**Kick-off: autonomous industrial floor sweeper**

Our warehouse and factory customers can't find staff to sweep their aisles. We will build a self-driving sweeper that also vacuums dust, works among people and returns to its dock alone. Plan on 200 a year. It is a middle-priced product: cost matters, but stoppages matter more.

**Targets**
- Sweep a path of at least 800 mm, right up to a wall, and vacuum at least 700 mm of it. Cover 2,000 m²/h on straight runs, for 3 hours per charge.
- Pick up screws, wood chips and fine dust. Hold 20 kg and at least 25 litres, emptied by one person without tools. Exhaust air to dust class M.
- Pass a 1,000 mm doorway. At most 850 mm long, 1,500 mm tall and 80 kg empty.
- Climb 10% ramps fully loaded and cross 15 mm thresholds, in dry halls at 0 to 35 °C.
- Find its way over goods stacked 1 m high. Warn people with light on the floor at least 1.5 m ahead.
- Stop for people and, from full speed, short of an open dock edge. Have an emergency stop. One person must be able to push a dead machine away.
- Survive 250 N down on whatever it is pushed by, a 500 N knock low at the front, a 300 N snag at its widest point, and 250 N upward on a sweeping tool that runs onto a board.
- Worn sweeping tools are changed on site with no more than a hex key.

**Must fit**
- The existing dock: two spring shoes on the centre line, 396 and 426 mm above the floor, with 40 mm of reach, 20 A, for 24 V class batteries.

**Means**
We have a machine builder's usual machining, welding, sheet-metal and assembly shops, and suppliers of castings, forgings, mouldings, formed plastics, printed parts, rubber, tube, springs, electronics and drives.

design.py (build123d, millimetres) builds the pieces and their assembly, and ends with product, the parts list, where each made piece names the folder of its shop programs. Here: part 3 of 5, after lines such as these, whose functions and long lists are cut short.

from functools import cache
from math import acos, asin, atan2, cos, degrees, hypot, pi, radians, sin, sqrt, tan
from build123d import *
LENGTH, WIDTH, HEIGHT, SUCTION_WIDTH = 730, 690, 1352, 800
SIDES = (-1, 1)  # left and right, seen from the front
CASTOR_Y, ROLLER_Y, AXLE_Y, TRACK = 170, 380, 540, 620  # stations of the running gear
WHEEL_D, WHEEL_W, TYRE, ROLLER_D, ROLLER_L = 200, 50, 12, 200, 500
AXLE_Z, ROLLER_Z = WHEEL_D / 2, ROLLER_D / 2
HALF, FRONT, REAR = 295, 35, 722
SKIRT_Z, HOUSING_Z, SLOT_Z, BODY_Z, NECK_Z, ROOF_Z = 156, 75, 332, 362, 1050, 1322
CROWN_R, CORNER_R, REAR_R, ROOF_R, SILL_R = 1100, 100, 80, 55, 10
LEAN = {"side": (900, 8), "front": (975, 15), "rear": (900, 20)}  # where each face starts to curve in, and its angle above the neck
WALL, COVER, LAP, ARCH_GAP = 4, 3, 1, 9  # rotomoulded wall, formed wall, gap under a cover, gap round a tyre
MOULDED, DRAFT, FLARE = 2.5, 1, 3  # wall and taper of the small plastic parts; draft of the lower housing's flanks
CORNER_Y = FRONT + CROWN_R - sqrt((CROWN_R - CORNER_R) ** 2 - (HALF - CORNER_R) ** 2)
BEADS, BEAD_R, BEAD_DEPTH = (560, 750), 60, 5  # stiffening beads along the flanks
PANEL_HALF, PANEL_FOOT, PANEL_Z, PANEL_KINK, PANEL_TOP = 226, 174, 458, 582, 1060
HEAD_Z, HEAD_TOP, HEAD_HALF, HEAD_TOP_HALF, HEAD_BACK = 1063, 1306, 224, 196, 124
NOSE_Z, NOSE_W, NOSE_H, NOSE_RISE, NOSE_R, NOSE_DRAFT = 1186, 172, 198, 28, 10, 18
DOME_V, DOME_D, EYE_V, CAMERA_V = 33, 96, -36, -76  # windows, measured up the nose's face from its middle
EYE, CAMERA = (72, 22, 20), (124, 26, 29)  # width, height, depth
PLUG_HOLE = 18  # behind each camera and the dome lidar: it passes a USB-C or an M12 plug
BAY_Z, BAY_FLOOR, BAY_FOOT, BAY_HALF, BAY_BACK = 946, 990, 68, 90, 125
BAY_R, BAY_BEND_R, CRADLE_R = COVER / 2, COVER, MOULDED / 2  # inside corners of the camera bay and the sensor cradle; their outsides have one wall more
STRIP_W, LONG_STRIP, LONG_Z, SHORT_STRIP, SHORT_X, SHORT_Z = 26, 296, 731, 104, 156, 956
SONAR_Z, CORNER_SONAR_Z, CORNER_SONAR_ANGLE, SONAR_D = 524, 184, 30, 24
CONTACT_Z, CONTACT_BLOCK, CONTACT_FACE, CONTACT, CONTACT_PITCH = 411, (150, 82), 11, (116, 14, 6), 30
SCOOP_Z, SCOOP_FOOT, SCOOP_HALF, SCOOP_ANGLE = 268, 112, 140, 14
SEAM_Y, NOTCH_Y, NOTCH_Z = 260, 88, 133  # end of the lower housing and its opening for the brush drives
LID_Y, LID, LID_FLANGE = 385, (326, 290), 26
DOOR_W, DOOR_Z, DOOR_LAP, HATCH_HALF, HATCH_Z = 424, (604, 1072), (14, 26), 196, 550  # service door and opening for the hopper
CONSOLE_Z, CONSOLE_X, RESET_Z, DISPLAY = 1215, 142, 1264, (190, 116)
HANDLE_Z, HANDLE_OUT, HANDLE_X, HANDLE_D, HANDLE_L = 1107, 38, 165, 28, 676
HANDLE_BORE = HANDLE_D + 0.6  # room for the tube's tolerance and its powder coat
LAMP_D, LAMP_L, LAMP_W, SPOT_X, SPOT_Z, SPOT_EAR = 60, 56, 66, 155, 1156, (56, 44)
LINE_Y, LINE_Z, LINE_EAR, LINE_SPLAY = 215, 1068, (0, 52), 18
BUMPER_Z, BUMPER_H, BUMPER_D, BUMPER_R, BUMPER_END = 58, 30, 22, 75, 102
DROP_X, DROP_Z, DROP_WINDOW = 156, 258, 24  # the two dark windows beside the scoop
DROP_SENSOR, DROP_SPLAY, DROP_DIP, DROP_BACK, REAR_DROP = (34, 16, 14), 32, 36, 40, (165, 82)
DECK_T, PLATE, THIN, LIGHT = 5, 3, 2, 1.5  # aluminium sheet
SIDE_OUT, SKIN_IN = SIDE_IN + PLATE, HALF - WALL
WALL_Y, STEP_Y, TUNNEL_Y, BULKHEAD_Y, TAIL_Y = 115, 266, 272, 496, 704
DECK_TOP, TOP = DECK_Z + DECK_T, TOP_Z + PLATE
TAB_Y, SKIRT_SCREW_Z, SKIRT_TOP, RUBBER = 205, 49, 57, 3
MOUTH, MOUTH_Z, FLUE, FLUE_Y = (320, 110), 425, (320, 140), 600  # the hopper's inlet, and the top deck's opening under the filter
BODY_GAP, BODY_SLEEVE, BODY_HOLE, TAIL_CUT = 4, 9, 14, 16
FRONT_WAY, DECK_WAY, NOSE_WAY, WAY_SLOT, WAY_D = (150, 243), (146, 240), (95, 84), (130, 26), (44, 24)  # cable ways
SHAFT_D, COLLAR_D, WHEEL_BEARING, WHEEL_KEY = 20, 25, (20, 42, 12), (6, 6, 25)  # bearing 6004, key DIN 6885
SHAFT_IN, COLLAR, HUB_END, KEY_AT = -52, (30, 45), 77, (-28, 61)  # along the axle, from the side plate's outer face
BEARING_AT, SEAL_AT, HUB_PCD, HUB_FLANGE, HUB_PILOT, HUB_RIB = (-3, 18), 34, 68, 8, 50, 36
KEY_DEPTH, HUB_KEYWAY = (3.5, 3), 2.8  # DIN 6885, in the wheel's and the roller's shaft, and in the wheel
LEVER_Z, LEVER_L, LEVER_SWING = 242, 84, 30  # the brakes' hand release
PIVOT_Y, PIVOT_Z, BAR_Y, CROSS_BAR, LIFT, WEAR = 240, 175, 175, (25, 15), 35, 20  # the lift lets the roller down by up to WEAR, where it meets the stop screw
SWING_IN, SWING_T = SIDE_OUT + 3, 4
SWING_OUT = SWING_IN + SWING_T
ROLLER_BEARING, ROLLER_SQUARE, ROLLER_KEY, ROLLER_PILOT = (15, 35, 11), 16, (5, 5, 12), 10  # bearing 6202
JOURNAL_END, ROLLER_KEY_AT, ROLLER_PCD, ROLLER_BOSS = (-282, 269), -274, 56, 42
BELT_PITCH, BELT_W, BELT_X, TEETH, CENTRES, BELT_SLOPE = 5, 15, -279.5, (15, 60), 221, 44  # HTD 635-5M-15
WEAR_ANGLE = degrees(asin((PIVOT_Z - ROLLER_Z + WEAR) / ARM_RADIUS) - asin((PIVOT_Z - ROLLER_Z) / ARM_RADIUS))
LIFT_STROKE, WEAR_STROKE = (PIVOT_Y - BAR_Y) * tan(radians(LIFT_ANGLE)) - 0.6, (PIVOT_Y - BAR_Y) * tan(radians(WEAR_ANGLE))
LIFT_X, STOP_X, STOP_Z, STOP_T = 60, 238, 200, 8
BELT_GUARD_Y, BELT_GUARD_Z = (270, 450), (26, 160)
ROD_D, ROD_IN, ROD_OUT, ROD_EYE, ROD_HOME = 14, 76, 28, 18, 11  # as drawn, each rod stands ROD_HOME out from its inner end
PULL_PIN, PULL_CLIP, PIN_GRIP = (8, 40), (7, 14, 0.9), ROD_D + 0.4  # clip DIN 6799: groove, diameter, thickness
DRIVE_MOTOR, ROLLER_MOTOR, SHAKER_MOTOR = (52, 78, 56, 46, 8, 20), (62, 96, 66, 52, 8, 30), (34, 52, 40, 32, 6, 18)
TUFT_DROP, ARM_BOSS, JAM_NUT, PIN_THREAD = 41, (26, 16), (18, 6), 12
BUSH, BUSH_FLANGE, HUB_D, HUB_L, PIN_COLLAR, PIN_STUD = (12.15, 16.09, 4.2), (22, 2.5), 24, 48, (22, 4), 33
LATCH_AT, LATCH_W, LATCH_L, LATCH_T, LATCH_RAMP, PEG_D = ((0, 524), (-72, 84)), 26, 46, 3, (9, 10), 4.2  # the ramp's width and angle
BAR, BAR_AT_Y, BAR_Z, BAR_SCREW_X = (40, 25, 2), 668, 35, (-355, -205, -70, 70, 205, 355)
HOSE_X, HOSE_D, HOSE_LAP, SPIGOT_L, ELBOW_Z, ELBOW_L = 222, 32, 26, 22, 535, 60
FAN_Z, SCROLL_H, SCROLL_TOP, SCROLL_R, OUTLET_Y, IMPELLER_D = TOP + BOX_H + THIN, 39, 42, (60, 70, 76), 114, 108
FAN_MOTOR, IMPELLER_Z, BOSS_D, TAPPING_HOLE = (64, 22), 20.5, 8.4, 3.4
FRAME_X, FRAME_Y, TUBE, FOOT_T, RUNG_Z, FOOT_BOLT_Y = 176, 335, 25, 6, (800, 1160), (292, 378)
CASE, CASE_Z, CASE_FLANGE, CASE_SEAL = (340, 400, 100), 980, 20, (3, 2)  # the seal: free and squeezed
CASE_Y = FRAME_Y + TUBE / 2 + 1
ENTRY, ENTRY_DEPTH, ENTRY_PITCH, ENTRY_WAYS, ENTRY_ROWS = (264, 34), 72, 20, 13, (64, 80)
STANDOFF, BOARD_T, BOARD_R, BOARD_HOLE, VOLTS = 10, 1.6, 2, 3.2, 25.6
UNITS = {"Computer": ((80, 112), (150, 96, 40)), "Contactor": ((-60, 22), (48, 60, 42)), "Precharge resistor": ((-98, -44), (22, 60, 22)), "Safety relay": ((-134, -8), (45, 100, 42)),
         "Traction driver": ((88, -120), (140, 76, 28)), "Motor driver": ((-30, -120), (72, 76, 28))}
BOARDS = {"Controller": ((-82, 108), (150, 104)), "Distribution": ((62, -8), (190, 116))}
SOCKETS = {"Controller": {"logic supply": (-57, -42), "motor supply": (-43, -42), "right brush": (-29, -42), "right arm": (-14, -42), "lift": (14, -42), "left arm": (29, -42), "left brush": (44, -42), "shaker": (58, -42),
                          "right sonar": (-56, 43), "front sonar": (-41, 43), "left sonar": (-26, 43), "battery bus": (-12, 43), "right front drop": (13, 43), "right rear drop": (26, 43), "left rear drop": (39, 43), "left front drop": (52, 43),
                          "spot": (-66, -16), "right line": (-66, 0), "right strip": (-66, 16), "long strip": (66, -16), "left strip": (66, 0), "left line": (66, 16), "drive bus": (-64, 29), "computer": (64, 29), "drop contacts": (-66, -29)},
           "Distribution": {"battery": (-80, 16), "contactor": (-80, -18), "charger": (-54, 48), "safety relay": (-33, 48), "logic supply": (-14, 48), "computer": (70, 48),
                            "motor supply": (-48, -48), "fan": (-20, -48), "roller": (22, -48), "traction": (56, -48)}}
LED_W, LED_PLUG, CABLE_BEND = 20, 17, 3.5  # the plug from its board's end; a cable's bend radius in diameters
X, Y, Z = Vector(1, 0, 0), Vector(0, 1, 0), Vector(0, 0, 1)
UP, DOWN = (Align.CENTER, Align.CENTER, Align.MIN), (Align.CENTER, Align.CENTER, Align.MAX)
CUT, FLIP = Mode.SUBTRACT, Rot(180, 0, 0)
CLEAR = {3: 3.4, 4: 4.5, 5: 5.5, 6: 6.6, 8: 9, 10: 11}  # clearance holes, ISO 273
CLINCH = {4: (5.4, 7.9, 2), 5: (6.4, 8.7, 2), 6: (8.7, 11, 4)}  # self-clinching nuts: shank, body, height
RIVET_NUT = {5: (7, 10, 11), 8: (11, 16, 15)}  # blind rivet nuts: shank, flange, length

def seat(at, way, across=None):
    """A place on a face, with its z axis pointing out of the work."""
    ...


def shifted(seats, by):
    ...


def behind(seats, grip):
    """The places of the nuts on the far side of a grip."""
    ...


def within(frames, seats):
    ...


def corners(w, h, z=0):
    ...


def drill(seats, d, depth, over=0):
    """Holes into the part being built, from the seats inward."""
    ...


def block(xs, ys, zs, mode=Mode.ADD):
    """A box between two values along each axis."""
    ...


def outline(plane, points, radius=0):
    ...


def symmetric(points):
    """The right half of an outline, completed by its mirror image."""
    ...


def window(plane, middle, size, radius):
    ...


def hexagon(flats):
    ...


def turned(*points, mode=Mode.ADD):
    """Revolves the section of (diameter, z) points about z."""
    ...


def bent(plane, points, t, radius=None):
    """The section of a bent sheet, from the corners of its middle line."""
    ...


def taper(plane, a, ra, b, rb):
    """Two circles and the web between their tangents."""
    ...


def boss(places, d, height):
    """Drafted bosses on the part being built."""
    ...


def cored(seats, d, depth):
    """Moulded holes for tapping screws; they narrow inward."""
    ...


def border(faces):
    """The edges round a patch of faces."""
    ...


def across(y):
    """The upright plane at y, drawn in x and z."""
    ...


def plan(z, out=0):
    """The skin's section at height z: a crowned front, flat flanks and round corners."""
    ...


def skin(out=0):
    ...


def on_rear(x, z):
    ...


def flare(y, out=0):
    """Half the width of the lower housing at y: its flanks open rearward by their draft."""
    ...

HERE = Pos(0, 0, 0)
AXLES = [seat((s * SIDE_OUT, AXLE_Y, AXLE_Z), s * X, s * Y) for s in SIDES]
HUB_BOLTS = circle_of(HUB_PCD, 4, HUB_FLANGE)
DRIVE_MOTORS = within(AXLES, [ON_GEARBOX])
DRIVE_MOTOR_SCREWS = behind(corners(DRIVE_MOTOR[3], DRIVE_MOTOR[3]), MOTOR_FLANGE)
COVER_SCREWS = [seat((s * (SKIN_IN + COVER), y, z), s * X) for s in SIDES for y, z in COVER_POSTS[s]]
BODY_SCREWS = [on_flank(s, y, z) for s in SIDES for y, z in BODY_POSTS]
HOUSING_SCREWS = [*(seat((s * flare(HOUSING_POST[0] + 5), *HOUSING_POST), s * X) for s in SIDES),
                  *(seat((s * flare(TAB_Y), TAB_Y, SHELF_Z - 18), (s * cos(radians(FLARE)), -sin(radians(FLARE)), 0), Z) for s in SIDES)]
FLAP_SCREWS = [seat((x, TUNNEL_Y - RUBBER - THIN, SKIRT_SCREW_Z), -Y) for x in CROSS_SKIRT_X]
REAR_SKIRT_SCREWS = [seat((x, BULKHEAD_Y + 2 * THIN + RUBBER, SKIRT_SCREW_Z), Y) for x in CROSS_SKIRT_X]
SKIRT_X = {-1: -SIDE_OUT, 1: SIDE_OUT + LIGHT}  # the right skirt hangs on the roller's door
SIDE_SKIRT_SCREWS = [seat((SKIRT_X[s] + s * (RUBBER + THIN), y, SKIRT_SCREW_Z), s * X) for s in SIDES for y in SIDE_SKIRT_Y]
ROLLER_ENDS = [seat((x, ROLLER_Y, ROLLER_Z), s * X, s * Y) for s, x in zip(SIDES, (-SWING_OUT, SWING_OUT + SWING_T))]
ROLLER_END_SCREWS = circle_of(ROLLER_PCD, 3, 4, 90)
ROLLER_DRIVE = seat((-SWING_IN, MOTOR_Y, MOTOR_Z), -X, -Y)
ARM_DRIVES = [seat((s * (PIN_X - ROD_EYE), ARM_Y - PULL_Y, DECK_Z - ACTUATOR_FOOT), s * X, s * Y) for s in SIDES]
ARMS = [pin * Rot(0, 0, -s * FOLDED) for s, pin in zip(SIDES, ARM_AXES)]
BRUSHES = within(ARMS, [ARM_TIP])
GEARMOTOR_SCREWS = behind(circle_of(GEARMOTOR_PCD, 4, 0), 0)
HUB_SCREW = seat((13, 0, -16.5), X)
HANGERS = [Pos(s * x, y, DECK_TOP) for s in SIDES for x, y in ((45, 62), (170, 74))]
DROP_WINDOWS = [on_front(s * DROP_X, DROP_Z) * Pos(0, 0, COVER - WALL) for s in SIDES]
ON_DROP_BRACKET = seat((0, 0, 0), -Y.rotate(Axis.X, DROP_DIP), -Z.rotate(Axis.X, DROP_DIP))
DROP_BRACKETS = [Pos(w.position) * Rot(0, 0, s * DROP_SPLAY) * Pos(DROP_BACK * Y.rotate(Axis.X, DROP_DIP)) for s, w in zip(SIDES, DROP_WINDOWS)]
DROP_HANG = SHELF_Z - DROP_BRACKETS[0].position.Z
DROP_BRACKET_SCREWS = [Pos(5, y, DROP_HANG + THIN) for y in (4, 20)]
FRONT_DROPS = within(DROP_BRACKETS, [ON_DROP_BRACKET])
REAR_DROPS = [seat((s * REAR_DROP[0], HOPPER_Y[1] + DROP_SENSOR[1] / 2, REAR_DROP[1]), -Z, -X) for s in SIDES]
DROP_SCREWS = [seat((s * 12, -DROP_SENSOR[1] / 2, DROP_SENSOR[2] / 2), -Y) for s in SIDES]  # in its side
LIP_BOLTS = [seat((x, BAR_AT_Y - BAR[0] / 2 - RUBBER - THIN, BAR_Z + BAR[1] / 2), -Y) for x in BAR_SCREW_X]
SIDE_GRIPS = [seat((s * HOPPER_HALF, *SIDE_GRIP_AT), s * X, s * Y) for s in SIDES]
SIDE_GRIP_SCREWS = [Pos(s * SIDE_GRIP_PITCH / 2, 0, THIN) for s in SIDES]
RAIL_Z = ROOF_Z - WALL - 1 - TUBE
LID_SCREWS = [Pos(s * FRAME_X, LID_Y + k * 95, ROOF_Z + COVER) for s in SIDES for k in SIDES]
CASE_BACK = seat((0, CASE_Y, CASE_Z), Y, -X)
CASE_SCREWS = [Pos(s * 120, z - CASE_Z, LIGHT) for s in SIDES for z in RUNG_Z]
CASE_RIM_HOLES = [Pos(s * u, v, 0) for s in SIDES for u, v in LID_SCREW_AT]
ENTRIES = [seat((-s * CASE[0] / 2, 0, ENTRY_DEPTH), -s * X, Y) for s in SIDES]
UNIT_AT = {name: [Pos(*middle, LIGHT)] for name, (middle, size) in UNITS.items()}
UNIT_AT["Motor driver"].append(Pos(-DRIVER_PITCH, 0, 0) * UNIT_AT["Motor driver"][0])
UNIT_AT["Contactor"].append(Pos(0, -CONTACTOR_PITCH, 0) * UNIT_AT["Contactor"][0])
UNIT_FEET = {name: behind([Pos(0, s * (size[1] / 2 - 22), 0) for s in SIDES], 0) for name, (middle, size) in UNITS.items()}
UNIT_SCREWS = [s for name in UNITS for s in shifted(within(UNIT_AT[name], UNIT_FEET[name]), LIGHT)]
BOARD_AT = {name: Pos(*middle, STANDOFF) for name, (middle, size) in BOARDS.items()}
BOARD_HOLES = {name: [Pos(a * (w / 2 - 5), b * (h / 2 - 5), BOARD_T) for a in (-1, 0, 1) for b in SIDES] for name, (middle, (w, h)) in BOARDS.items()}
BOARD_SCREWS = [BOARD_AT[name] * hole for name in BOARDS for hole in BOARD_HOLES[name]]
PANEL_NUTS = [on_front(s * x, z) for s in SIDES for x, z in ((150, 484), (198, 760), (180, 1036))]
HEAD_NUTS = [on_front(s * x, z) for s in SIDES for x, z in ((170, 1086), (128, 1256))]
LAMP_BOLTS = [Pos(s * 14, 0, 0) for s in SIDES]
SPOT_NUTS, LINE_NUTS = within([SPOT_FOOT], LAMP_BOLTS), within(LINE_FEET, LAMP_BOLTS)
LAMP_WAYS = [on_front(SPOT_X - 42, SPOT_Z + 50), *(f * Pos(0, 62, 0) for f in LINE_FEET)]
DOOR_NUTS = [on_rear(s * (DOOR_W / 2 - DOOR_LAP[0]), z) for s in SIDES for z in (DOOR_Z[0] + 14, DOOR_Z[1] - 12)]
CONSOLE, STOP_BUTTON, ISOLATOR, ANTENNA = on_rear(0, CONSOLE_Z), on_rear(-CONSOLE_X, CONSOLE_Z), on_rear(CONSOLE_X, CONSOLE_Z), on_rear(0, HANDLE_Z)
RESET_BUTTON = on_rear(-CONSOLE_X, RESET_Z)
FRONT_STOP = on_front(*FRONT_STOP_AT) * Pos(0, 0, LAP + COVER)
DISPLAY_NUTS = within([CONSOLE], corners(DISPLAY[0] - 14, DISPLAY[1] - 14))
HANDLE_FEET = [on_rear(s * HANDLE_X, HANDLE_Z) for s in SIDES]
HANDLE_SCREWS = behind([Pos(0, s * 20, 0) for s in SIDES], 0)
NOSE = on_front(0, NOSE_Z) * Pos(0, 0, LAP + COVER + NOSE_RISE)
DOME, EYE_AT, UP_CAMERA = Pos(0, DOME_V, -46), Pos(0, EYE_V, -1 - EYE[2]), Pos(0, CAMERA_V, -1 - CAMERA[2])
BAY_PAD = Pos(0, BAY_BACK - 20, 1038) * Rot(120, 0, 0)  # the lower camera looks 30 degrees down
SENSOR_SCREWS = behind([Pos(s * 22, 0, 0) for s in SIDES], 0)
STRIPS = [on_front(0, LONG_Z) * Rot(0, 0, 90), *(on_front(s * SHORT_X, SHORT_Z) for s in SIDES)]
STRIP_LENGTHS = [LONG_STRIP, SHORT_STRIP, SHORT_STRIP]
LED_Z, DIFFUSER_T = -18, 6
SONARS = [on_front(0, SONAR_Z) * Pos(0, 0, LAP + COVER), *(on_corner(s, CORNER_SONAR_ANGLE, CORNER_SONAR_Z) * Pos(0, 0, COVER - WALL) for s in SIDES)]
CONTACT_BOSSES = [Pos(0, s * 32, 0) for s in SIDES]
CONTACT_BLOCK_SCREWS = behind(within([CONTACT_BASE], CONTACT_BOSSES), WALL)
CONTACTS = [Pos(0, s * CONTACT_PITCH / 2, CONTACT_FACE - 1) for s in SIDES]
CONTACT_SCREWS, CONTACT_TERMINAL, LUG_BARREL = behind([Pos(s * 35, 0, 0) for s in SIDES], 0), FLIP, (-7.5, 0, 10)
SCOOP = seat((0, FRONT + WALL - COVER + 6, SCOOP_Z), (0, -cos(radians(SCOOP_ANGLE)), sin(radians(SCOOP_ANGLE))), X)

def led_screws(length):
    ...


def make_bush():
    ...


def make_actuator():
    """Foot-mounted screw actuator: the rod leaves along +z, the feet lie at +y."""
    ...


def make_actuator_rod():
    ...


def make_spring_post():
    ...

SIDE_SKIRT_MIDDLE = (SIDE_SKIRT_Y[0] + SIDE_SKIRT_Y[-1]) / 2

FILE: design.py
def square_tube(length):
    with BuildPart() as p:
        with BuildSketch():
            Rectangle(TUBE, TUBE)
            Rectangle(TUBE - 2 * LIGHT, TUBE - 2 * LIGHT, mode=CUT)
        extrude(amount=length / 2, both=True)
    return p.part


POST_L, RUNG_L, RAIL_L = RAIL_Z - TOP - FOOT_T, 2 * FRAME_X - TUBE, 226


def make_frame_post():
    with BuildPart() as p:
        add(square_tube(POST_L))
        drill([seat((0, TUBE / 2, 40 - POST_L / 2), Y)], 5, LIGHT)  # vent for welding
    return p.part


def make_frame_rung():
    with BuildPart() as p:
        add(square_tube(RUNG_L))
        drill([seat((0, TUBE / 2, s.position.X), Y) for s in CASE_SCREWS[::2]], RIVET_NUT[5][0], LIGHT)
    return p.part


def make_frame_rail():
    with BuildPart() as p:
        add(square_tube(RAIL_L))
        drill([seat((0, TUBE / 2, s.position.Y - LID_Y), Y) for s in LID_SCREWS[:2]], RIVET_NUT[5][0], LIGHT)
    return p.part


def make_frame_foot():
    with BuildPart() as p:
        extrude(window(Plane.XY, (0, 0), (44, 116), 8), FOOT_T)
        drill([Pos(0, y - FRAME_Y, FOOT_T) for y in FOOT_BOLT_Y], CLEAR[8], FOOT_T)
    return p.part


def make_electronics_box():
    """Sealed against dust: its walls and lid are coated matt black, and give off the heat of what stands inside."""
    # Its corners are welded shut, which isn't drawn
    (w, h, depth), mid = CASE, LIGHT / 2
    with BuildPart() as p:
        for plane, half, length in ((Plane.XZ, w / 2, h / 2), (Plane.YZ, h / 2, w / 2)):
            extrude(bent(plane, symmetric([(mid - half, depth - THIN), (mid - half, mid)]), LIGHT), length - 2 * LIGHT, both=True)
            for s in SIDES:
                extrude(outline(plane, [(s * u, z) for u, z in ((half, 2 * LIGHT), (half, depth - THIN), (half - LIGHT, depth - THIN), (half - LIGHT, 2 * LIGHT))]), length - LIGHT - 0.2, both=True)
        drill(CASE_SCREWS, CLEAR[5], LIGHT)
        drill(UNIT_SCREWS, CLEAR[4], LIGHT)
        drill(shifted(BOARD_SCREWS, LIGHT - STANDOFF - BOARD_T), PEG_D, LIGHT)
        for entry in ENTRIES:
            extrude(window(Plane(entry), (0, 0), ENTRY, 8), -LIGHT, mode=CUT)
    return p.part


def case_rim(t, hole, opening=None):
    with BuildPart() as p:
        extrude(window(Plane.XY, (0, 0), (CASE[0] + 2 * CASE_FLANGE, CASE[1] + 2 * CASE_FLANGE), 20), t)
        drill(shifted(CASE_RIM_HOLES, t), hole, t)
        if opening:
            extrude(window(Plane.XY, (0, 0), opening, 2), t, mode=CUT)
    return p.part


def make_box_rim():
    """Its top edge is turned over as a hook for the lid."""
    edge, apex = CASE[1] / 2, CASE[1] / 2 + CASE_FLANGE + 6.5
    with BuildPart() as p:
        add(case_rim(THIN, CLINCH[4][0], [side - 2 * LIGHT for side in CASE[:2]]))
        block((-CASE[0], CASE[0]), (edge + 14, apex), (0, THIN), CUT)
        extrude(bent(Plane.YZ, [(edge + 10, THIN / 2), (apex, THIN / 2), (apex - 14, THIN / 2 + 14)], THIN), CASE[0] / 2 - 10, both=True)
    return p.part


def make_box_gasket():
    return case_rim(CASE_SEAL[0], CLEAR[4], CASE[:2])


def make_box_lid():
    return case_rim(LIGHT, CLEAR[4])


ENTRY_HOLES = [(ENTRY_PITCH * (k - ENTRY_WAYS // 2), depth) for depth in ENTRY_ROWS for k in range(ENTRY_WAYS)]  # height in the box, and depth from its back


def make_cable_entry():
    """Split: the plugs go through the box's cut-out, and each lead is pushed into the plate sideways through its slit before the plate is pressed in."""
    with BuildPart() as p:
        extrude(window(Plane.XY, (0, 0), (ENTRY[0] + 10, ENTRY[1] + 10), 12), 4)
        extrude(window(Plane.XY, (0, 0), ENTRY, 8), -LIGHT - 2)
        drill([Pos(v, depth - ENTRY_DEPTH, 4) for v, depth in ENTRY_HOLES], 9, 10)
        with Locations([(v, 2 * (depth - ENTRY_DEPTH)) for v, depth in ENTRY_HOLES]):
            Box(0.3, ENTRY_ROWS[1] - ENTRY_ROWS[0], 10, mode=CUT)
    return p.part


def make_unit(name):
    """A cased unit with cooling ribs, a terminal strip and two tapped feet."""
    w, h, depth = UNITS[name][1]
    with BuildPart() as p:
        extrude(window(Plane.XY, (0, 0), (w, h), 3), depth - 8)
        with Locations((0, -8, depth - 8)):
            with GridLocations(8, 0, int(w / 8) - 1, 1):
                Box(2.5, h - 24, 6, align=UP)
        block((4 - w / 2, w / 2 - 4), (h / 2 - 14, h / 2 - 3), (depth - 8, depth))
        drill(UNIT_FEET[name], 4, 8)
    return p.part


def bare_board(size, holes):
    with BuildPart() as p:
        extrude(window(Plane.XY, (0, 0), size, BOARD_R), BOARD_T)
        drill([Pos(h.position.X, h.position.Y, BOARD_T) for h in holes], BOARD_HOLE, BOARD_T)
    return p.part


def make_controller_board():
    return bare_board(BOARDS["Controller"][1], BOARD_HOLES["Controller"])


def make_distribution_board():
    return bare_board(BOARDS["Distribution"][1], BOARD_HOLES["Distribution"])


def make_long_led_board():
    return bare_board((LONG_STRIP, LED_W), led_screws(LONG_STRIP))


def make_short_led_board():
    return bare_board((SHORT_STRIP, LED_W), led_screws(SHORT_STRIP))


# ================================================================ body and covers
def bead(side, z, out):
    with BuildSketch(across(0)) as s:
        with Locations((side * (HALF + BEAD_R - BEAD_DEPTH), z)):
            Circle(BEAD_R - out)
    return s.sketch


@cache
def body_form(out=0):
    with BuildPart() as p:
        add(skin(out))
        extrude([bead(s, z, out).face() for s in SIDES for z in BEADS], LENGTH + 20, dir=Y, mode=CUT)
    return p.part


def body_openings():
    """What is routed out of the moulding: {side: (the way into the body, how deep, outlines)}."""
    front = symmetric([(120, 498), (165, 560), (165, 924), (215, 924), (215, 988), (112, 988), (112, 1078), (80, 1078), (80, 1276)])
    floor_edge = symmetric([(SKIN_IN, FRONT_WAY[1] - 25), (SKIN_IN, REAR - WALL)])
    with BuildSketch(Plane.XY.offset(BODY_Z)) as floor:
        Polygon(*floor_edge, align=None)
        fillet(floor.vertices().group_by(Axis.Y)[-1], REAR_R - WALL)
        fillet(floor.vertices().group_by(Axis.Y)[0], 20)
    return {"front": (Y, 170, [outline(across(0), front, 10), window(across(0), (0, CONTACT_Z), (100, 52), 10)]),
            "rear": (-Y, 40, [window(across(REAR), (0, sum(DOOR_Z) / 2), (DOOR_W - 2 * DOOR_LAP[0], DOOR_Z[1] - DOOR_Z[0] - 2 * DOOR_LAP[1]), 40),
                              window(across(REAR), (0, (HATCH_Z + BODY_Z - 30) / 2), (2 * HATCH_HALF, HATCH_Z - BODY_Z + 30), 20)]),
            "floor": (Z, SILL_R, [floor.sketch]),
            "roof": (-Z, 10, [window(Plane.XY.offset(ROOF_Z), (0, LID_Y), (LID[0] - 40, LID[1] - 40), 30)]),
            "console": (-Plane(CONSOLE).z_dir, 10, [window(Plane(CONSOLE * Pos(0, 0, 1)), (0, 0), (DISPLAY[0] - 30, DISPLAY[1] - 20), 8)])}


BODY_NUTS = PANEL_NUTS + HEAD_NUTS + shifted(SPOT_NUTS, -0.1) + LINE_NUTS + DOOR_NUTS + DISPLAY_NUTS
BODY_HOLES = [(BODY_NUTS, RIVET_NUT[5][0]), (BODY_SCREWS, BODY_HOLE), (shifted(LID_SCREWS, -COVER), CLEAR[5]), (behind(within(HANDLE_FEET, HANDLE_SCREWS), 0), CLEAR[6]),
              (behind(CONTACT_BLOCK_SCREWS, WALL), CLEAR[4]), (LAMP_WAYS + [ANTENNA], 12), ([STOP_BUTTON, ISOLATOR, RESET_BUTTON], 22.3)]  # IEC 60947-5-1 panel holes


def make_body():
    with BuildPart() as p:
        add(body_form())
        add(body_form(-WALL), mode=CUT)
        for way, depth, outlines in body_openings().values():
            extrude([o.face() for o in outlines], depth, dir=way, mode=CUT)
        for seats, d in BODY_HOLES:
            drill(seats, d, WALL + 2, 1)
    return p.part


def strip_outline(k, more=0):
    """The window of a light strip, seen from the front."""
    w, h = (STRIP_W, LONG_STRIP) if k == 0 else (SHORT_STRIP, STRIP_W)
    middle = (STRIPS[k] * Pos(0, 0, LAP + COVER / 2)).position
    return window(across(0), (middle.X, middle.Z), (w + 2 * more, h + 2 * more), 6 + more)


def bay_outline(more=0):
    return outline(across(0), symmetric([(BAY_FOOT + more, BAY_Z - more), (BAY_HALF + more, BAY_FLOOR), (BAY_HALF + more, PANEL_TOP + 30)]), 10 + more)


def panel_outline():
    with BuildSketch(across(0)) as s:
        Polygon(*symmetric([(PANEL_FOOT, PANEL_Z), (PANEL_HALF, PANEL_KINK), (PANEL_HALF, PANEL_TOP)]), align=None)
        fillet(s.vertices().sort_by(Axis.Y)[:4], 30)
        add(across(0).to_local_coords(bay_outline()), mode=CUT)
    return s.sketch


PANEL_HOLES = [(shifted(PANEL_NUTS, LAP + COVER), CLEAR[5]), (SONARS[:1], SONAR_D + 0.5), ([FRONT_STOP], 22.3)]


def make_front_panel():
    with BuildPart() as p:
        extrude(panel_outline(), 150, dir=Y)
        extrude([strip_outline(k, 0.6).face() for k in range(3)], 150, dir=Y, mode=CUT)
        add(skin(LAP + COVER), mode=Mode.INTERSECT)
        add(skin(LAP), mode=CUT)
        for seats, d in PANEL_HOLES:
            drill(seats, d, COVER + 1, 1)
    return p.part


def nose_form(out):
    """The raised middle of the head; out = 0 is its outer face."""
    face, more = Plane(NOSE * Pos(0, 0, out)), out * tan(radians(45 - NOSE_DRAFT / 2))
    with BuildPart() as p:
        extrude(window(face, (0, -3), (NOSE_W + 2 * more, NOSE_H + 2 * more), 30 + more), -2 * NOSE_RISE, taper=-NOSE_DRAFT)
        fillet(p.faces().sort_by(Axis(face.origin, face.z_dir))[-1].edges(), NOSE_R + out)
    return p.part

def head_outline():
    with BuildSketch(across(0)) as s:
        Polygon(*symmetric([(HEAD_HALF, HEAD_Z), (HEAD_TOP_HALF, HEAD_TOP)]), align=None)
        fillet(s.vertices().group_by(Axis.Y)[-1], 60)
    return s.sketch


def nose_windows(more=0):
    with BuildSketch(Plane(NOSE)) as s:
        with Locations((0, DOME_V)):
            Circle(DOME_D / 2 + more)
        for v, size in ((EYE_V, EYE), (CAMERA_V, CAMERA)):
            with Locations((0, v)):
                RectangleRounded(size[0] + 2 + 2 * more, size[1] + 2 + 2 * more, 7 + more)
    return s.sketch


HEAD_HOLES = [(shifted(HEAD_NUTS + SPOT_NUTS, LAP + COVER), CLEAR[5]), (shifted(LAMP_WAYS[:1], LAP + COVER), 12)]


def make_sensor_head():
    with BuildPart() as p:
        add(skin(LAP + COVER))
        add(nose_form(0))
        extrude(head_outline(), HEAD_BACK, dir=Y, mode=Mode.INTERSECT)
        add(skin(LAP), mode=CUT)
        add(nose_form(-COVER), mode=CUT)
        extrude(nose_windows(), -COVER - 1, mode=CUT)
        for seats, d in HEAD_HOLES:
            drill(seats, d, COVER + 1, 1)
    return p.part


def scoop_form(out):
    """The sloping recess under the scanner's window; out = 0 is its outer face."""
    edge = lambda rise: symmetric([(SCOOP_FOOT + 3 * rise, -4 * rise), (SCOOP_HALF + 3 * rise, 90)])
    with BuildPart() as p:
        loft([outline(Plane(SCOOP * Pos(0, 0, rise + out)), edge(rise - out / 24)) for rise in (0, 24)])
    return p.part


def housing_form(out, z0, z1):
    """The lower housing as a solid; out = 0 is its outer face."""
    start, end = CORNER_Y - (CORNER_R + COVER - WALL + out) * sin(radians(FLARE)), SEAM_Y - 10 * out
    with BuildPart() as p:
        extrude(plan(z0, COVER - WALL + out), z1 - z0, dir=Z)
        block((-WIDTH, WIDTH), (start, LENGTH), (z0, z1), CUT)
        extrude(outline(Plane.XY.offset(z0), symmetric([(flare(y, out), y) for y in (start, end)])), z1 - z0, dir=Z)
        add(scoop_form(out), mode=CUT)
    return p.part


def housing_notch(x):
    return window(Plane.YZ.offset(x), (NOTCH_Y + 100, NOTCH_Z - 50), (200, 100), 20)


HOUSING_HOLES = [(HOUSING_SCREWS, CLEAR[5]), (SONARS[1:], SONAR_D + 0.5), (DROP_WINDOWS, DROP_WINDOW)]


def make_lower_housing():
    with BuildPart() as p:
        add(housing_form(0, HOUSING_Z, SLOT_Z))
        add(housing_form(-COVER, HOUSING_Z - 1, SLOT_Z + 1), mode=CUT)
        extrude(housing_notch(0), WIDTH, both=True, mode=CUT)
        for seats, d in HOUSING_HOLES:
            drill(seats, d, COVER + 2, 1)
    return p.part


def make_type_plate():
    with BuildPart() as p:
        extrude(window(Plane.XY, (0, 36), (2 * SCOOP_FOOT, 44), 5), 1)
    return p.part


def side_cover(side):
    # Covers the belt or the roller's door, and wraps round the rear corner above the suction bar's pin
    x, y = side * (SKIN_IN + COVER / 2), REAR - WALL + COVER / 2
    with BuildPart() as p:
        extrude(bent(Plane.XY.offset(BELT_GUARD_Z[0]), [(x, SEAM_Y + 2), (x, y), (side * HATCH_HALF, y)], COVER, REAR_R - WALL), BODY_Z - 2 - BELT_GUARD_Z[0], dir=Z)
        block((-WIDTH, WIDTH), (AXLE_Y, LENGTH), (0, SKIRT_Z), CUT)
        fillet(p.edges().filter_by(Axis.X).group_by(Axis.Y)[0].sort_by(Axis.Z)[0], 15)
        extrude(taper(Plane.YZ.offset(x), (AXLE_Y, AXLE_Z), WHEEL_D / 2 + ARCH_GAP, (AXLE_Y, 0), WHEEL_D / 2 + ARCH_GAP), COVER, both=True, mode=CUT)
        extrude(window(Plane.YZ.offset(x), (AXLE_Y + 21, LEVER_Z), (60, 20), 4), COVER, both=True, mode=CUT)  # for the brake's lever
        drill([s for s in COVER_SCREWS if s.position.X * side > 0], CLEAR[5], COVER)
    return p.part


def make_left_cover():
    return side_cover(-1)


def make_right_cover():
    return side_cover(1)


def lid_form(out):
    """The hump of the lid; out = 0 is its outer face."""
    with BuildPart() as p:
        extrude(window(Plane.XY.offset(ROOF_Z), (0, LID_Y), (LID[0] + 2 * out, LID[1] + 2 * out), 60 + out), HEIGHT - ROOF_Z + out, taper=12)
        fillet(p.faces().sort_by(Axis.Z)[-1].edges(), 12 + out)
    return p.part


def lid_outline():
    return window(Plane.XY.offset(ROOF_Z), (0, LID_Y), (LID[0] + 2 * LID_FLANGE, LID[1] + 2 * LID_FLANGE), 50)


LID_VENT = (124, 10)


def lid_vent():
    return window(across(LID_Y - LID[1] / 2), (0, ROOF_Z + 12), LID_VENT, 4.5)


def make_top_lid():
    with BuildPart() as p:
        extrude(lid_outline(), COVER)
        add(lid_form(0))
        add(lid_form(-COVER), mode=CUT)
        extrude(lid_vent(), 14, dir=Y, mode=CUT)
        drill(LID_SCREWS, CLEAR[5], COVER)
    return p.part


def make_rear_door():
    # Opens onto the electronics box, fuses and fan; its slots let the fan's air out
    (knee, angle), out = LEAN["rear"], LAP + COVER / 2
    r, top = (NECK_Z - knee) / sin(radians(angle)), (on_rear(0, DOOR_Z[1]) * Pos(0, 0, out)).position
    with BuildPart() as p:
        extrude(bent(Plane.YZ, [(REAR + out, DOOR_Z[0]), (REAR + out, knee + (r + out) * tan(radians(angle / 2))), (top.Y, top.Z)], COVER, r + LAP), DOOR_W / 2, both=True)
        fillet(p.edges().filter_by(lambda e: abs(e.length - COVER) < 0.01 and not knee - 1 < e.center().Z < NECK_Z + 5), 14)
        with BuildSketch(across(REAR + LAP)):
            with Locations((0, FAN_Z + SCROLL_H / 2)):
                with GridLocations(104, 13, 3, 6):
                    SlotOverall(92, 7)
        extrude(amount=-COVER, mode=CUT)
        drill(shifted(DOOR_NUTS, LAP + COVER), CLEAR[5], COVER)
    return p.part


# ================================================================ sensors, lights and controls
def bay_room(more):
    """The room inside the recess under the head, or its offset: a sloping sill, a floor, and a back that leans over as the camera's seat."""
    rise, ceiling = tan(radians(2 * DRAFT)), PANEL_TOP - COVER + more
    sill = [(20, BAY_Z - 1.25 * more - 12), (FRONT + 42 + more / 2, BAY_FLOOR - more), (BAY_BACK + more, BAY_FLOOR - more + rise * (BAY_BACK - FRONT - 42))]
    with BuildPart() as p:
        extrude(outline(Plane.YZ, [*sill, (BAY_BACK + more, ceiling - rise * (BAY_BACK - FRONT)), (20, ceiling + rise * (FRONT - 20))]), 120, both=True)
        split(bisect_by=Plane(BAY_PAD).offset(-more), keep=Keep.TOP)
        fillet(p.edges().filter_by(Axis.X).sort_by(Axis.Y)[3:], BAY_BEND_R + more)
        fillet(p.edges().filter_by(Axis.X).sort_by(Axis.Y)[2], BAY_BEND_R + COVER - more)
        extrude(Pos(0, FRONT - 5, 0) * bay_outline(more), BAY_BACK, dir=Y, taper=2 * DRAFT, mode=Mode.INTERSECT)
        flanks = p.faces().filter_by(lambda f: abs(f.normal_at().X) > 0.01)
        fillet(border(flanks).filter_by_position(Axis.Y, FRONT - 4, BAY_BACK + WALL), BAY_R + more)
    return p.part


BAY_HOLES = [(shifted(within([BAY_PAD], SENSOR_SCREWS), COVER), CLEAR[4]), (behind([BAY_PAD], COVER), PLUG_HOLE)]


def bay_moulding():
    rim = lambda more: window(across(0), (0, (BAY_Z + PANEL_TOP) / 2 - 5), (2 * (BAY_HALF + more) + 14, PANEL_TOP - BAY_Z + 10 + 2 * more), 6)
    with BuildPart() as p:
        extrude(rim(10), 150, dir=Y)
        add(skin(LAP - MOULDED), mode=CUT)
        add(bay_room(COVER))
        fillet(p.edges(Select.NEW), BAY_R)
        extrude(rim(0), 150, dir=Y, mode=Mode.INTERSECT)
        add(skin(LAP - 0.05), mode=Mode.INTERSECT)
        add(bay_room(0), mode=CUT)
    return p.part


def make_camera_bay():
    """Its rim is bonded behind the panel's notch."""
    with BuildPart() as p:
        add(bay_moulding())
        for seats, d in BAY_HOLES:
            drill(seats, d, COVER)
    return p.part


def cradle_cups(more):
    """The rooms for the dome lidar and two cameras, or their offsets."""
    mouth = Plane.XY.offset(-COVER)
    with BuildPart() as p:
        boss([Pos(0, DOME_V, -COVER) * FLIP], DOME_D + 2 * more, more - DOME.position.Z - COVER)
        for at, size in ((EYE_AT, EYE), (UP_CAMERA, CAMERA)):
            extrude(window(mouth, (0, at.position.Y), (size[0] + 2 + 2 * more, size[1] + 2 + 2 * more), 7 + more), more - at.position.Z - COVER, dir=-Z, taper=DRAFT)
        fillet(border(p.faces().filter_by(Plane.XY).sort_by(Axis.Z)[:3]), CRADLE_R + more)
    return p.part


def make_sensor_cradle():
    """Bonded behind the nose."""
    face = Plane.XY.offset(-COVER)
    with BuildPart() as p:
        extrude(window(face, (0, 0), (NOSE_W, NOSE_H), 12), -MOULDED)
        add(cradle_cups(MOULDED))
        fillet(p.edges(Select.NEW), CRADLE_R)
        with BuildSketch(face) as rim:
            with Locations((0, DOME_V)):
                Circle(DOME_D / 2 + 5)
            add(window(Plane.XY, (0, (CAMERA_V - 17 + DOME_V) / 2), (CAMERA[0] + 10, DOME_V - CAMERA_V + 17), 12))
            fillet(rim.vertices().sort_by_distance((0, DOME_V))[:2], CRADLE_R)
        extrude(amount=DOME.position.Z, mode=Mode.INTERSECT)
        add(cradle_cups(0), mode=CUT)
        drill(shifted(within([DOME, EYE_AT, UP_CAMERA], SENSOR_SCREWS), MOULDED), CLEAR[4], MOULDED)
        drill([DOME, EYE_AT, UP_CAMERA], PLUG_HOLE, MOULDED)
    return p.part


def make_camera(size):
    w, h, depth = size
    with BuildPart() as p:
        extrude(window(Plane.XY, (0, 0), (w, h), 6.5), depth)
        fillet(p.edges().group_by(Axis.Z)[0], 1)
        drill([Pos(k * w / 8, 0, depth) for k in (-3, -1, 1, 3)], 10, 1)
        drill(SENSOR_SCREWS, 4, 8)
    return p.part


def make_dome_lidar():
    with BuildPart() as p:
        Cylinder(34, 20, align=UP)
        chamfer(p.edges().sort_by(Axis.Z)[-1], 3)
        with Locations((0, 0, 26)):
            Sphere(25)
        drill(SENSOR_SCREWS, 4, 8)
    return p.part


def make_scanner():
    with BuildPart() as p:
        block((-25, 25), (-46, 0), (0, 50))
        fillet(p.edges().filter_by(Axis.Y), 5)
        loft([window(Plane((0, y, 25), z_dir=Y), (0, 0), (d, d), d / 2 - 0.5) for y, d in ((0, 45), (30, 41))])
        drill(behind([Pos(s * 18, -30, 0) for s in SIDES], 0), 4, 8)
    return p.part


def make_sonar():
    with BuildPart() as p:
        turned((0, -26), (SONAR_D - 2, -26), (SONAR_D, -25), (SONAR_D, 0), (38, 0), (38, 1), (34, 3), (20, 3), (20, 2.4), (0, 2.4))
    return p.part


def make_drop_sensor():
    """Its two lenses look along +z; it is screwed on by its side."""
    w, h, depth = DROP_SENSOR
    with BuildPart() as p:
        Box(w, h, depth, align=UP)
        fillet(p.edges().filter_by(Axis.Y), 2)
        drill([Pos(s * 3.5, 0, depth) for s in SIDES], 6, 1)
        drill(DROP_SCREWS, 3, 9)
    return p.part


def make_drop_bracket():
    """Hangs from the scanner deck"""
    x, top = -(DROP_SENSOR[1] + THIN) / 2, DROP_HANG - THIN / 2
    with BuildPart() as p:
        extrude(bent(Plane.XZ, [(x, -22), (x, top), (14, top)], THIN), 28, both=True)
        extrude(outline(Plane.YZ, [(-4, DROP_HANG), (-4, 30), (-20, 12), (-20, 0), (-4, -22), (10, -22), (10, 10), (28, 30), (28, DROP_HANG)]), 20, both=True, mode=Mode.INTERSECT)
        drill(shifted(within([ON_DROP_BRACKET], DROP_SCREWS), THIN), CLEAR[3], THIN)
        drill(DROP_BRACKET_SCREWS, CLINCH[4][0], 2 * THIN)
    return p.part


TRAY_BACK, TRAY_WALL = -3, 2


def light_shaft(length, more):
    """The shaft between an LED board and its diffuser, or its offset."""
    with BuildPart() as p:
        extrude(window(Plane.XY.offset(-1), (0, 0), (length - 23 + 2 * more, STRIP_W - 4 + 2 * more), 3 + more), -1 - LED_Z, dir=-Z, taper=DRAFT)
    return p.part


def light_tray(k):
    """Bonded behind the panel: it carries a diffuser in front and its LED board behind."""
    length = STRIP_LENGTHS[k]
    screws = within([Pos(0, 0, LED_Z)], led_screws(length))
    with BuildPart() as p:
        extrude(window(Plane.XY.offset(TRAY_BACK), (0, 0), (length + 7, STRIP_W + 14), 6), 6, taper=DRAFT)
        with Locations(Rot(90, 0, 0) * Pos(0, -CROWN_R, 0) if k else Rot(0, 90, 0) * Pos(CROWN_R, 0, 0)):
            Cylinder(CROWN_R + LAP - 0.05, 400, mode=Mode.INTERSECT)
        add(light_shaft(length, TRAY_WALL))
        boss(shifted(screws, LED_Z - TRAY_BACK), 6, TRAY_BACK - LED_Z)
        extrude(window(Plane.XY.offset(-1), (0, 0), (length + 0.6, STRIP_W + 0.6), 6.3), 5, mode=CUT)
        add(light_shaft(length, 0), mode=CUT)
        cored(screws, 2.4, TRAY_BACK - LED_Z)
    return p.part


def make_long_tray():
    return light_tray(0)


def make_short_tray():
    return light_tray(1)


def diffuser(length):
    with BuildPart() as p:
        extrude(window(Plane.XY.offset(-1), (0, 0), (length - 1, STRIP_W), 6), DIFFUSER_T)
    return p.part


def make_long_diffuser():
    return diffuser(LONG_STRIP)


def make_short_diffuser():
    return diffuser(SHORT_STRIP)


def contact_form(out):
    """The contact block as a solid; out = 0 is its outer face."""
    with BuildPart() as p:
        extrude(window(Plane.XY.offset(-4), (0, 0), [side + 2 * out for side in CONTACT_BLOCK], 10 + out), CONTACT_FACE + 4 + out, taper=DRAFT)
        fillet(p.faces().sort_by(Axis.Z)[-1].edges(), 4 + out)
    return p.part


def crown():
    """The body's front, seen from a place on its middle line."""
    with BuildPart() as p:
        with Locations(Rot(90, 0, 0) * Pos(0, -CROWN_R, 0)):
            Cylinder(CROWN_R, 200)
    return p.part


def make_contact_block():
    with BuildPart() as p:
        add(contact_form(0))
        add(contact_form(-COVER), mode=CUT)
        boss(behind(CONTACT_BOSSES, COVER - CONTACT_FACE), BOSS_D, CONTACT_FACE)
        add(crown(), mode=CUT)
        for at in CONTACTS:
            extrude(window(Plane(at), (0, 0), (CONTACT[0] + 0.6, CONTACT[1] + 0.6), 3.3), 1, mode=CUT)
            extrude(window(Plane(at), (-3, 0), (20, 10), 4), -COVER, mode=CUT)  # the lug lies on the copper itself
        drill(shifted(within(CONTACTS, CONTACT_SCREWS), COVER), CLEAR[4], COVER)
        cored(behind(CONTACT_BOSSES, 0.1), TAPPING_HOLE, CONTACT_FACE - 1.4)
    return p.part


def make_charging_contact():
    with BuildPart() as p:
        extrude(window(Plane.XY, (0, 0), CONTACT[:2], 3), CONTACT[2])
        drill([*CONTACT_SCREWS, CONTACT_TERMINAL], 4, CONTACT[2])  # M4
    return p.part


def make_lug():
    x, y, top = LUG_BARREL
    with BuildPart() as p:
        extrude(taper(Plane.XY, (0, 0), 4.4, (x, y), 3), 1)
        with Locations((x, y, 0)):
            Cylinder(2.8, top, align=UP)
        drill([Pos(0, 0, 1)], 4.3, 1)
    return p.part


def lamp_bracket(ear):
    """A U of steel strip whose ears reach to the lamp's pivot."""
    x = LAMP_W / 2 + THIN / 2
    with BuildPart() as p:
        extrude(bent(Plane.XZ, [(-x, 12), (-x, 1), (x, 1), (x, 12)], THIN, 1.5 * THIN), 13, both=True)
        for s in SIDES:
            face = Plane.YZ.offset(s * x)
            extrude(taper(face, (0, 18), 13, ear, 11), THIN / 2, both=True)
            block((s * x - 1, s * x + 1), (-13, 13), (12, 18))
        drill(shifted(LAMP_BOLTS, THIN), CLEAR[5], THIN)
        drill([seat((x + 1, *ear), X)], CLEAR[6], 2 * x + 2)
    return p.part


def make_spot_bracket():
    return lamp_bracket(SPOT_EAR)


def make_line_bracket():
    return lamp_bracket(LINE_EAR)


def make_lamp():
    half = LAMP_L / 2
    with BuildPart() as p:
        fins = [point for z in (-16, -9) for point in ((LAMP_D - 2, z), (LAMP_D - 12, z), (LAMP_D - 12, z + 3), (LAMP_D - 2, z + 3))]
        turned((0, -half), (LAMP_D - 20, -half), (LAMP_D - 2, 8 - half), *fins, (LAMP_D - 2, half - 10), (LAMP_D + 2, half - 8), (LAMP_D + 2, half), (LAMP_D - 8, half), (LAMP_D - 8, half - 4), (0, half - 4))
        with Locations(Rot(0, 90, 0)):
            Cylinder(8, LAMP_W)
        drill([seat((s * LAMP_W / 2, 0, 0), s * X) for s in SIDES], 6, 12)
    return p.part


def make_lamp_lens():
    with BuildPart() as p:
        with Locations((0, 0, LAMP_L / 2 - 4)):
            Cylinder(LAMP_D / 2 - 4, 12, align=UP)
        fillet(p.edges().sort_by(Axis.Z)[-1], 8)
    return p.part


def make_display():
    with BuildPart() as p:
        extrude(window(Plane.XY.offset(LAP), (0, 0), DISPLAY, 8), 5)
        extrude(window(Plane.XY.offset(LAP), (0, 0), (DISPLAY[0] - 34, DISPLAY[1] - 24), 8), -28)
        extrude(window(Plane.XY.offset(LAP + 5), (0, 0), (154, 87), 2), -0.8, mode=CUT)
        drill(corners(DISPLAY[0] - 14, DISPLAY[1] - 14, LAP + 5), CLEAR[5], 5)
    return p.part


def make_panel_switch(collar):
    """The fixed part of a 22 mm switch."""
    with BuildPart() as p:
        turned((0, -44), (21, -44), (22, -40), (22, 0), (collar, 0), (collar, 2), (30, 4), (28, 14), (12, 14), (12, 2), (0, 2))
    return p.part


def make_stop_mushroom():
    with BuildPart() as p:
        turned((0, 6), (11.8, 6), (11.8, 18), (40, 18), (40, 25), (30, 30), (0, 31))
    return p.part


def make_reset_cap():
    with BuildPart() as p:
        turned((0, 6), (11.8, 6), (11.8, 16), (22, 16), (22, 19), (20, 20), (0, 20))
    return p.part


def make_isolator_key():
    with BuildPart() as p:
        turned((0, 2), (11.8, 2), (11.8, 14.2), (24, 14.2), (24, 18), (0, 18))
        extrude(window(Plane.XY.offset(18), (0, 0), (9, 44), 4), 14)
    return p.part


def make_antenna():
    with BuildPart() as p:
        turned((0, -16), (12, -16), (12, 0), (48, 0), (46, 10), (36, 15), (0, 16))
    return p.part


def make_panel_nut(d):
    with BuildPart() as p:
        with BuildSketch():
            RegularPolygon(d / 2 + 4.5, 6)
            Circle(d / 2, mode=CUT)
        extrude(amount=5)
    return p.part


def make_handle_bracket():
    with BuildPart() as p:
        extrude(taper(Plane.YZ, (0, -8), 33, (0, HANDLE_OUT), HANDLE_D / 2 + 7), 10, both=True)
        split(bisect_by=Plane.XY)
        drill([seat((10, 0, HANDLE_OUT), X)], HANDLE_BORE, 20)
        drill(HANDLE_SCREWS, 6, 16)  # M6
        drill([Pos(0, 0, HANDLE_OUT + HANDLE_D / 2 + 7)], 6, 10)  # M6
    return p.part


def make_handle_plate():
    """Spreads a bracket's load over the inside of the wall"""
    with BuildPart() as p:
        extrude(window(Plane.XY, (0, 0), (30, 110), 10), -FOOT_T)
        drill(shifted(HANDLE_SCREWS, FOOT_T), CLEAR[6], FOOT_T)
    return p.part


def make_handle_bar():
    with BuildPart() as p:
        with BuildSketch():
            Circle(HANDLE_D / 2)
            Circle(HANDLE_D / 2 - THIN, mode=CUT)
        extrude(amount=HANDLE_L / 2, both=True)
    return p.part


def make_handle_grip():
    bore = HANDLE_D - 0.7  # stretched over the bar
    with BuildPart() as p:
        turned((bore, -120), (38, -120), (38, -114), (34, -110), (36, -60), (34, -22), (38, -14), (38, 0), (32, 4), (0, 4), (0, 0), (bore, 0))
    return p.part


# ================================================================ standard parts
def screw(d, length, head="button"):
    """ISO 7380 button head, ISO 4762 cap head or ISO 7049 tapping screw."""
    across_head, high = {"button": (1.9 * d if d < 6 else 1.75 * d, 0.55 * d), "cap": (1.5 * d + 1, d), "pan": (1.9 * d, 0.83 * d)}[head]
    crown = across_head - 1 if head == "cap" else 0.55 * across_head + 1
    with BuildPart() as p:
        turned((0, -length), (0.78 * d, -length), (d, 0.12 * d - length), (d, 0), (across_head, 0), (across_head, high - 0.5 if head == "cap" else 0.25 * high), (crown, high), (0, high))
        with BuildSketch(Plane.XY.offset(high)):
            RegularPolygon(0.36 * d, 6)
        extrude(amount=-0.6 * high, mode=CUT)
    return p.part


def thumb_screw(d, length):
    """DIN 464."""
    with BuildPart() as p:
        turned((0, -length), (0.78 * d, -length), (d, 0.12 * d - length), (d, 0), (2 * d, 0), (2 * d, 1.5 * d), (4 * d, 1.5 * d), (4 * d, 2.3 * d), (0, 2.3 * d))
    return p.part


def jam_nut():
    """ISO 4035."""
    with BuildPart() as p:
        extrude(hexagon(JAM_NUT[0]), JAM_NUT[1])
        drill([FLIP], PIN_THREAD, JAM_NUT[1])
    return p.part


def set_screw(d, length):
    with BuildPart() as p:
        turned((0, -length), (0.7 * d, -length), (d, 0.15 * d - length), (d, 0), (0, 0))
        with BuildSketch():
            RegularPolygon(0.29 * d, 6)
        extrude(amount=-0.4 * length, mode=CUT)
    return p.part


def shoulder_screw(d, length, thread, thread_l):
    """ISO 7379; z = 0 is the face that its shoulder seats on."""
    head, high = {10: (16, 7), 12: (18, 9)}[d]
    with BuildPart() as p:
        turned((0, -thread_l), (thread - 1.5, -thread_l), (thread, 0.75 - thread_l), (thread, 0), (d - 0.02, 0), (d - 0.02, length), (head, length), (head, length + high - 0.5), (head - 1, length + high), (0, length + high))
        with BuildSketch(Plane.XY.offset(length + high)):
            RegularPolygon(0.29 * d, 6)
        extrude(amount=-4, mode=CUT)
    return p.part


def nut(d, lock=True):
    flats, high, over = {4: (7, 3.2, 5), 6: (10, 5.2, 7), 8: (13, 6.8, 9.2), 10: (16, 8.4, 11.4)}[d]
    with BuildPart() as p:
        with BuildSketch():
            RegularPolygon(flats / 2, 6, major_radius=False)
        extrude(amount=high)
        if lock:
            Cylinder(0.45 * flats, over, align=UP)
        drill([Pos(0, 0, over)], d, over)
    return p.part


def ring(bore, d, length):
    """A washer, a bearing's ring, a seal, a standoff; a pin if it has no bore."""
    with BuildPart() as p:
        turned((bore, 0), (d, 0), (d, length), (bore, length))
    return p.part


def clinch_nut(d):
    shank, body, high = CLINCH[d]
    with BuildPart() as p:
        turned((d, -0.9), (shank, -0.9), (shank, 0), (body, 0), (body, high), (d, high))
    return p.part


def rivet_nut(d):
    shank, flange, length = RIVET_NUT[d]
    with BuildPart() as p:
        turned((d, -length), (shank, -length), (shank, 0), (flange, 0), (flange, 1), (d, 1))
    return p.part


def key(size):
    with BuildPart() as p:
        with BuildSketch():
            SlotOverall(size[2], size[0])
        extrude(amount=size[1])
    return p.part


def e_clip():
    """DIN 6799."""
    groove, d, t = PULL_CLIP
    with BuildPart() as p:
        turned((groove, 0), (d, 0), (d, t), (groove, t))
        block((0, d), (-0.42 * groove, 0.42 * groove), (0, t), CUT)
    return p.part


def slot_grommet():
    with BuildPart() as p:
        extrude(window(Plane.XY, (0, 0), [side + 6 for side in WAY_SLOT], 15), 2)
        extrude(window(Plane.XY, (0, 0), WAY_SLOT, 12), -THIN - 1)
        extrude(window(Plane.XY, (0, 0), [side - 4 for side in WAY_SLOT], 10), 4, both=True, mode=CUT)
    return p.part


def grommet(hole, wall):
    with BuildPart() as p:
        turned((hole - 4, -wall - 1), (hole, -wall - 1), (hole, 0), (hole + 6, 0), (hole + 4, 2), (hole - 4, 2))
    return p.part


# ================================================================ assembly
def names(piece, *numbers):
    return [f"{piece}-{n}" for n in numbers]


def span(piece, first, last):
    return names(piece, *range(first, last + 1))


def of_side(k, **counts):
    """The copies on the left (k = 0) or right (k = 1), from how many each side has."""
    return [name for piece, n in counts.items() for name in span(piece.replace("_", " "), k * n + 1, k * n + n)]


def put(copies, way, travel):
    return {"put": [copies] if isinstance(copies, str) else copies, "from": list(way), "travel": travel}


def moved(copies, *path):
    return {"put": [copies] if isinstance(copies, str) else copies, "path": [list(step) for step in path]}


def first(*copies):
    return {"put": list(copies)}


def group(name, *steps):
    return {"group": name, "steps": list(steps)}


def axis_of(place):
    return Plane(place).z_dir


def driven(piece, seats, start=1, travel=30):
    """Steps that put fasteners in along their own axes."""
    ways = {}
    for n, place in enumerate(seats, start):
        ways.setdefault(tuple(round(v, 4) for v in axis_of(place)), []).append(f"{piece}-{n}")
    return [put(copies, way, travel) for way, copies in ways.items()]


def cable(d, colour, *corners, loop=None):
    """Straight runs between rounded corners; loop is a free span on to a moving body: (body, place, direction)."""
    points = [Vector(c) for c in corners]
    ways = [(b - a).normalized() for a, b in zip(points, points[1:])]
    through = [(points[0], ways[0])]
    for corner, a, b in zip(points[1:], ways, ways[1:]):
        half, r = radians(a.get_angle(b)) / 2, CABLE_BEND * d
        if half > 0.002:
            through += [(corner - a * r * tan(half), a), (corner + (b - a).normalized() * r * (1 / cos(half) - 1), (a + b).normalized()), (corner + b * r * tan(half), b)]
    through = [("chassis", *step) for step in (*through, (points[-1], ways[-1]))] + ([loop] if loop else [])
    return {"d": d, "finish": f"{colour} rubber", "through": [[body, [round(v, 2) for v in at], [round(v, 4) for v in way]] for body, at, way in through]}


def socket(board, name, along=0):
    return (CASE_BACK * BOARD_AT[board] * Pos(*SOCKETS[board][name], BOARD_T) * Pos(0, along, 0)).position


def terminal(name, u, copy=0):
    w, h, depth = UNITS[name][1]
    return (CASE_BACK * UNIT_AT[name][copy] * Pos(u, h / 2 - 8, depth)).position


def link(d, colour, start, end, depth):
    """A lead inside the electronics box."""
    return cable(d, colour, start, (start.X, CASE_Y + depth, start.Z), (end.X, CASE_Y + depth, end.Z), end)


def way_out(start, side, row, k, x):
    """From a terminal through hole k of a cable entry, out to x."""
    y, z = CASE_Y + ENTRY_ROWS[row], CASE_Z + ENTRY_HOLES[k][0]
    return [start, (start.X, y, start.Z), (side * (CASE[0] / 2 - 20), y, z), (side * x, y, z)]


def forward(start, side, k):
    """Out of the front row, and past the frame's post."""
    corners = way_out(start, side, 0, k, CASE[0] / 2 + 32)
    return [*corners, (corners[-1][0], FRAME_Y - 25, corners[-1][2])]


def down_front(start, side, k, x, z):
    """Forward, then down through the scanner deck to height z."""
    corners, y = forward(start, side, k), FRONT_WAY[1] + 4
    return [*corners, (side * x, y, corners[-1][2]), (side * x, y, z)]


def rearward(start, side, k, x, y, z):
    """Out of the rear row, back to y, then up or down to z."""
    corners = way_out(start, side, 1, k, x)
    return [*corners, (side * x, y, corners[-1][2]), (side * x, y, z)]


def into(place, run):
    """The last run, square to the back of what stands at a place."""
    return [(place * Pos(0, 0, -run)).position, place.position]


if __name__ == "__main__":
    m3x6, m4x6, m4x8, m4x10, m5x12, m5x16, m6x12, m6x16, m8x16 = (screw(*size) for size in ((3, 6), (4, 6), (4, 8), (4, 10), (5, 12), (5, 16), (6, 12), (6, 16), (8, 16)))
    tapping, nut_m8, nut_m6, clinch_m4, clinch_m5, clinch_m6, rivet_m5 = screw(4.2, 13, "pan"), nut(8), nut(6), clinch_nut(4), clinch_nut(5), clinch_nut(6), rivet_nut(5)
    bush, actuator, rod, spring_post, large_washer = make_bush(), make_actuator(), make_actuator_rod(), make_spring_post(), ring(6.4, 20, 2)
    thumb_m5 = thumb_screw(5, 8)
    end_washer, camera, lamp, lens, small_grommet = ring(6.6, 26, 3), make_camera(CAMERA), make_lamp(), make_lamp_lens(), grommet(12, THIN)

    def at(places, piece):
        return [place * piece for place in places]

    wheel_keys = within(AXLES, [seat((0, SHAFT_D / 2 - KEY_DEPTH[0], z), Y, Z) for z in KEY_AT])
    wheel_ends = within(AXLES, [Pos(0, 0, SHAFT_IN - 1) * FLIP, Pos(0, 0, HUB_END)])
    wheel_bearings = within(AXLES, [Pos(0, 0, z) for z in BEARING_AT])
    hub_bolts, drive_motor_screws = within(AXLES, HUB_BOLTS), within(DRIVE_MOTORS, DRIVE_MOTOR_SCREWS)
    roller_bearings, roller_end_screws = shifted(ROLLER_ENDS, 2 - ROLLER_BEARING[2]), within(ROLLER_ENDS, ROLLER_END_SCREWS)
    pulley_end = ROLLER_ENDS[0] * Pos(0, 0, 1 - JOURNAL_END[0] - SWING_OUT)
    motor_pulley = ROLLER_DRIVE * Pos(0, 0, -BELT_X - SWING_IN)
    pulley_screw = motor_pulley * seat((ROLLER_MOTOR[4] * 5 / 12 + 6, 0, -BELT_W / 2 - 5), X)
    stop_screw = Pos(STOP_X, BAR_Y, PIVOT_Z + CROSS_BAR[1] / 2 / cos(radians(WEAR_ANGLE)) + WEAR_STROKE + 0.35 + 30)
    pull_pins = within(ARM_DRIVES, [seat((0, ROD_D / 2, ROD_EYE), Y, Z)])
    arm_ends = behind(ARMS, BUSH_FLANGE[1])
    arm_bushes = within(ARMS, [HERE, Pos(0, 0, HUB_L) * FLIP])
    gearmotor_screws = within(BRUSHES, GEARMOTOR_SCREWS)
    hub_screws = within(BRUSHES, [HUB_SCREW])
    hanger_screws = HANGERS + behind(HANGERS, DECK_TOP - BUMPER_Z + 2)
    drop_screws = shifted(within(FRONT_DROPS, DROP_SCREWS), THIN) + shifted(within(REAR_DROPS, DROP_SCREWS), PLATE)

    drop_bracket_screws, side_grip_screws = within(DROP_BRACKETS, DROP_BRACKET_SCREWS), within(SIDE_GRIPS, SIDE_GRIP_SCREWS)
    cross_skirts = [seat((0, TUNNEL_Y, SKIRT_SCREW_Z), -Y, X), seat((0, BULKHEAD_Y + THIN, SKIRT_SCREW_Z), Y, -X)]
    side_skirts = [seat((SKIRT_X[s], SIDE_SKIRT_MIDDLE, SKIRT_SCREW_Z), s * X, s * Y) for s in SIDES]
    skirt_screws = FLAP_SCREWS + REAR_SKIRT_SCREWS + SIDE_SKIRT_SCREWS
    skirt_nuts = behind(FLAP_SCREWS + REAR_SKIRT_SCREWS, RUBBER + 2 * THIN) + behind(SIDE_SKIRT_SCREWS[:4], RUBBER + THIN + PLATE) + behind(SIDE_SKIRT_SCREWS[4:], RUBBER + THIN + LIGHT)
    lips = [seat((0, BAR_AT_Y + s * BAR[0] / 2, BAR_Z + BAR[1] / 2), s * Y, -s * X) for s in SIDES]
    lip_nuts = behind(LIP_BOLTS, BAR[0] + 2 * (RUBBER + THIN))
    bar_plugs = [seat((s * SUCTION_WIDTH / 2, BAR_AT_Y, BAR_Z + BAR[1] / 2), s * X, Y) for s in SIDES]
    hose_clips = [Pos(s * HOSE_X, FLUE_Y, ELBOW_Z - ELBOW_L + 8) * Rot(0, 0, -90) for s in SIDES]
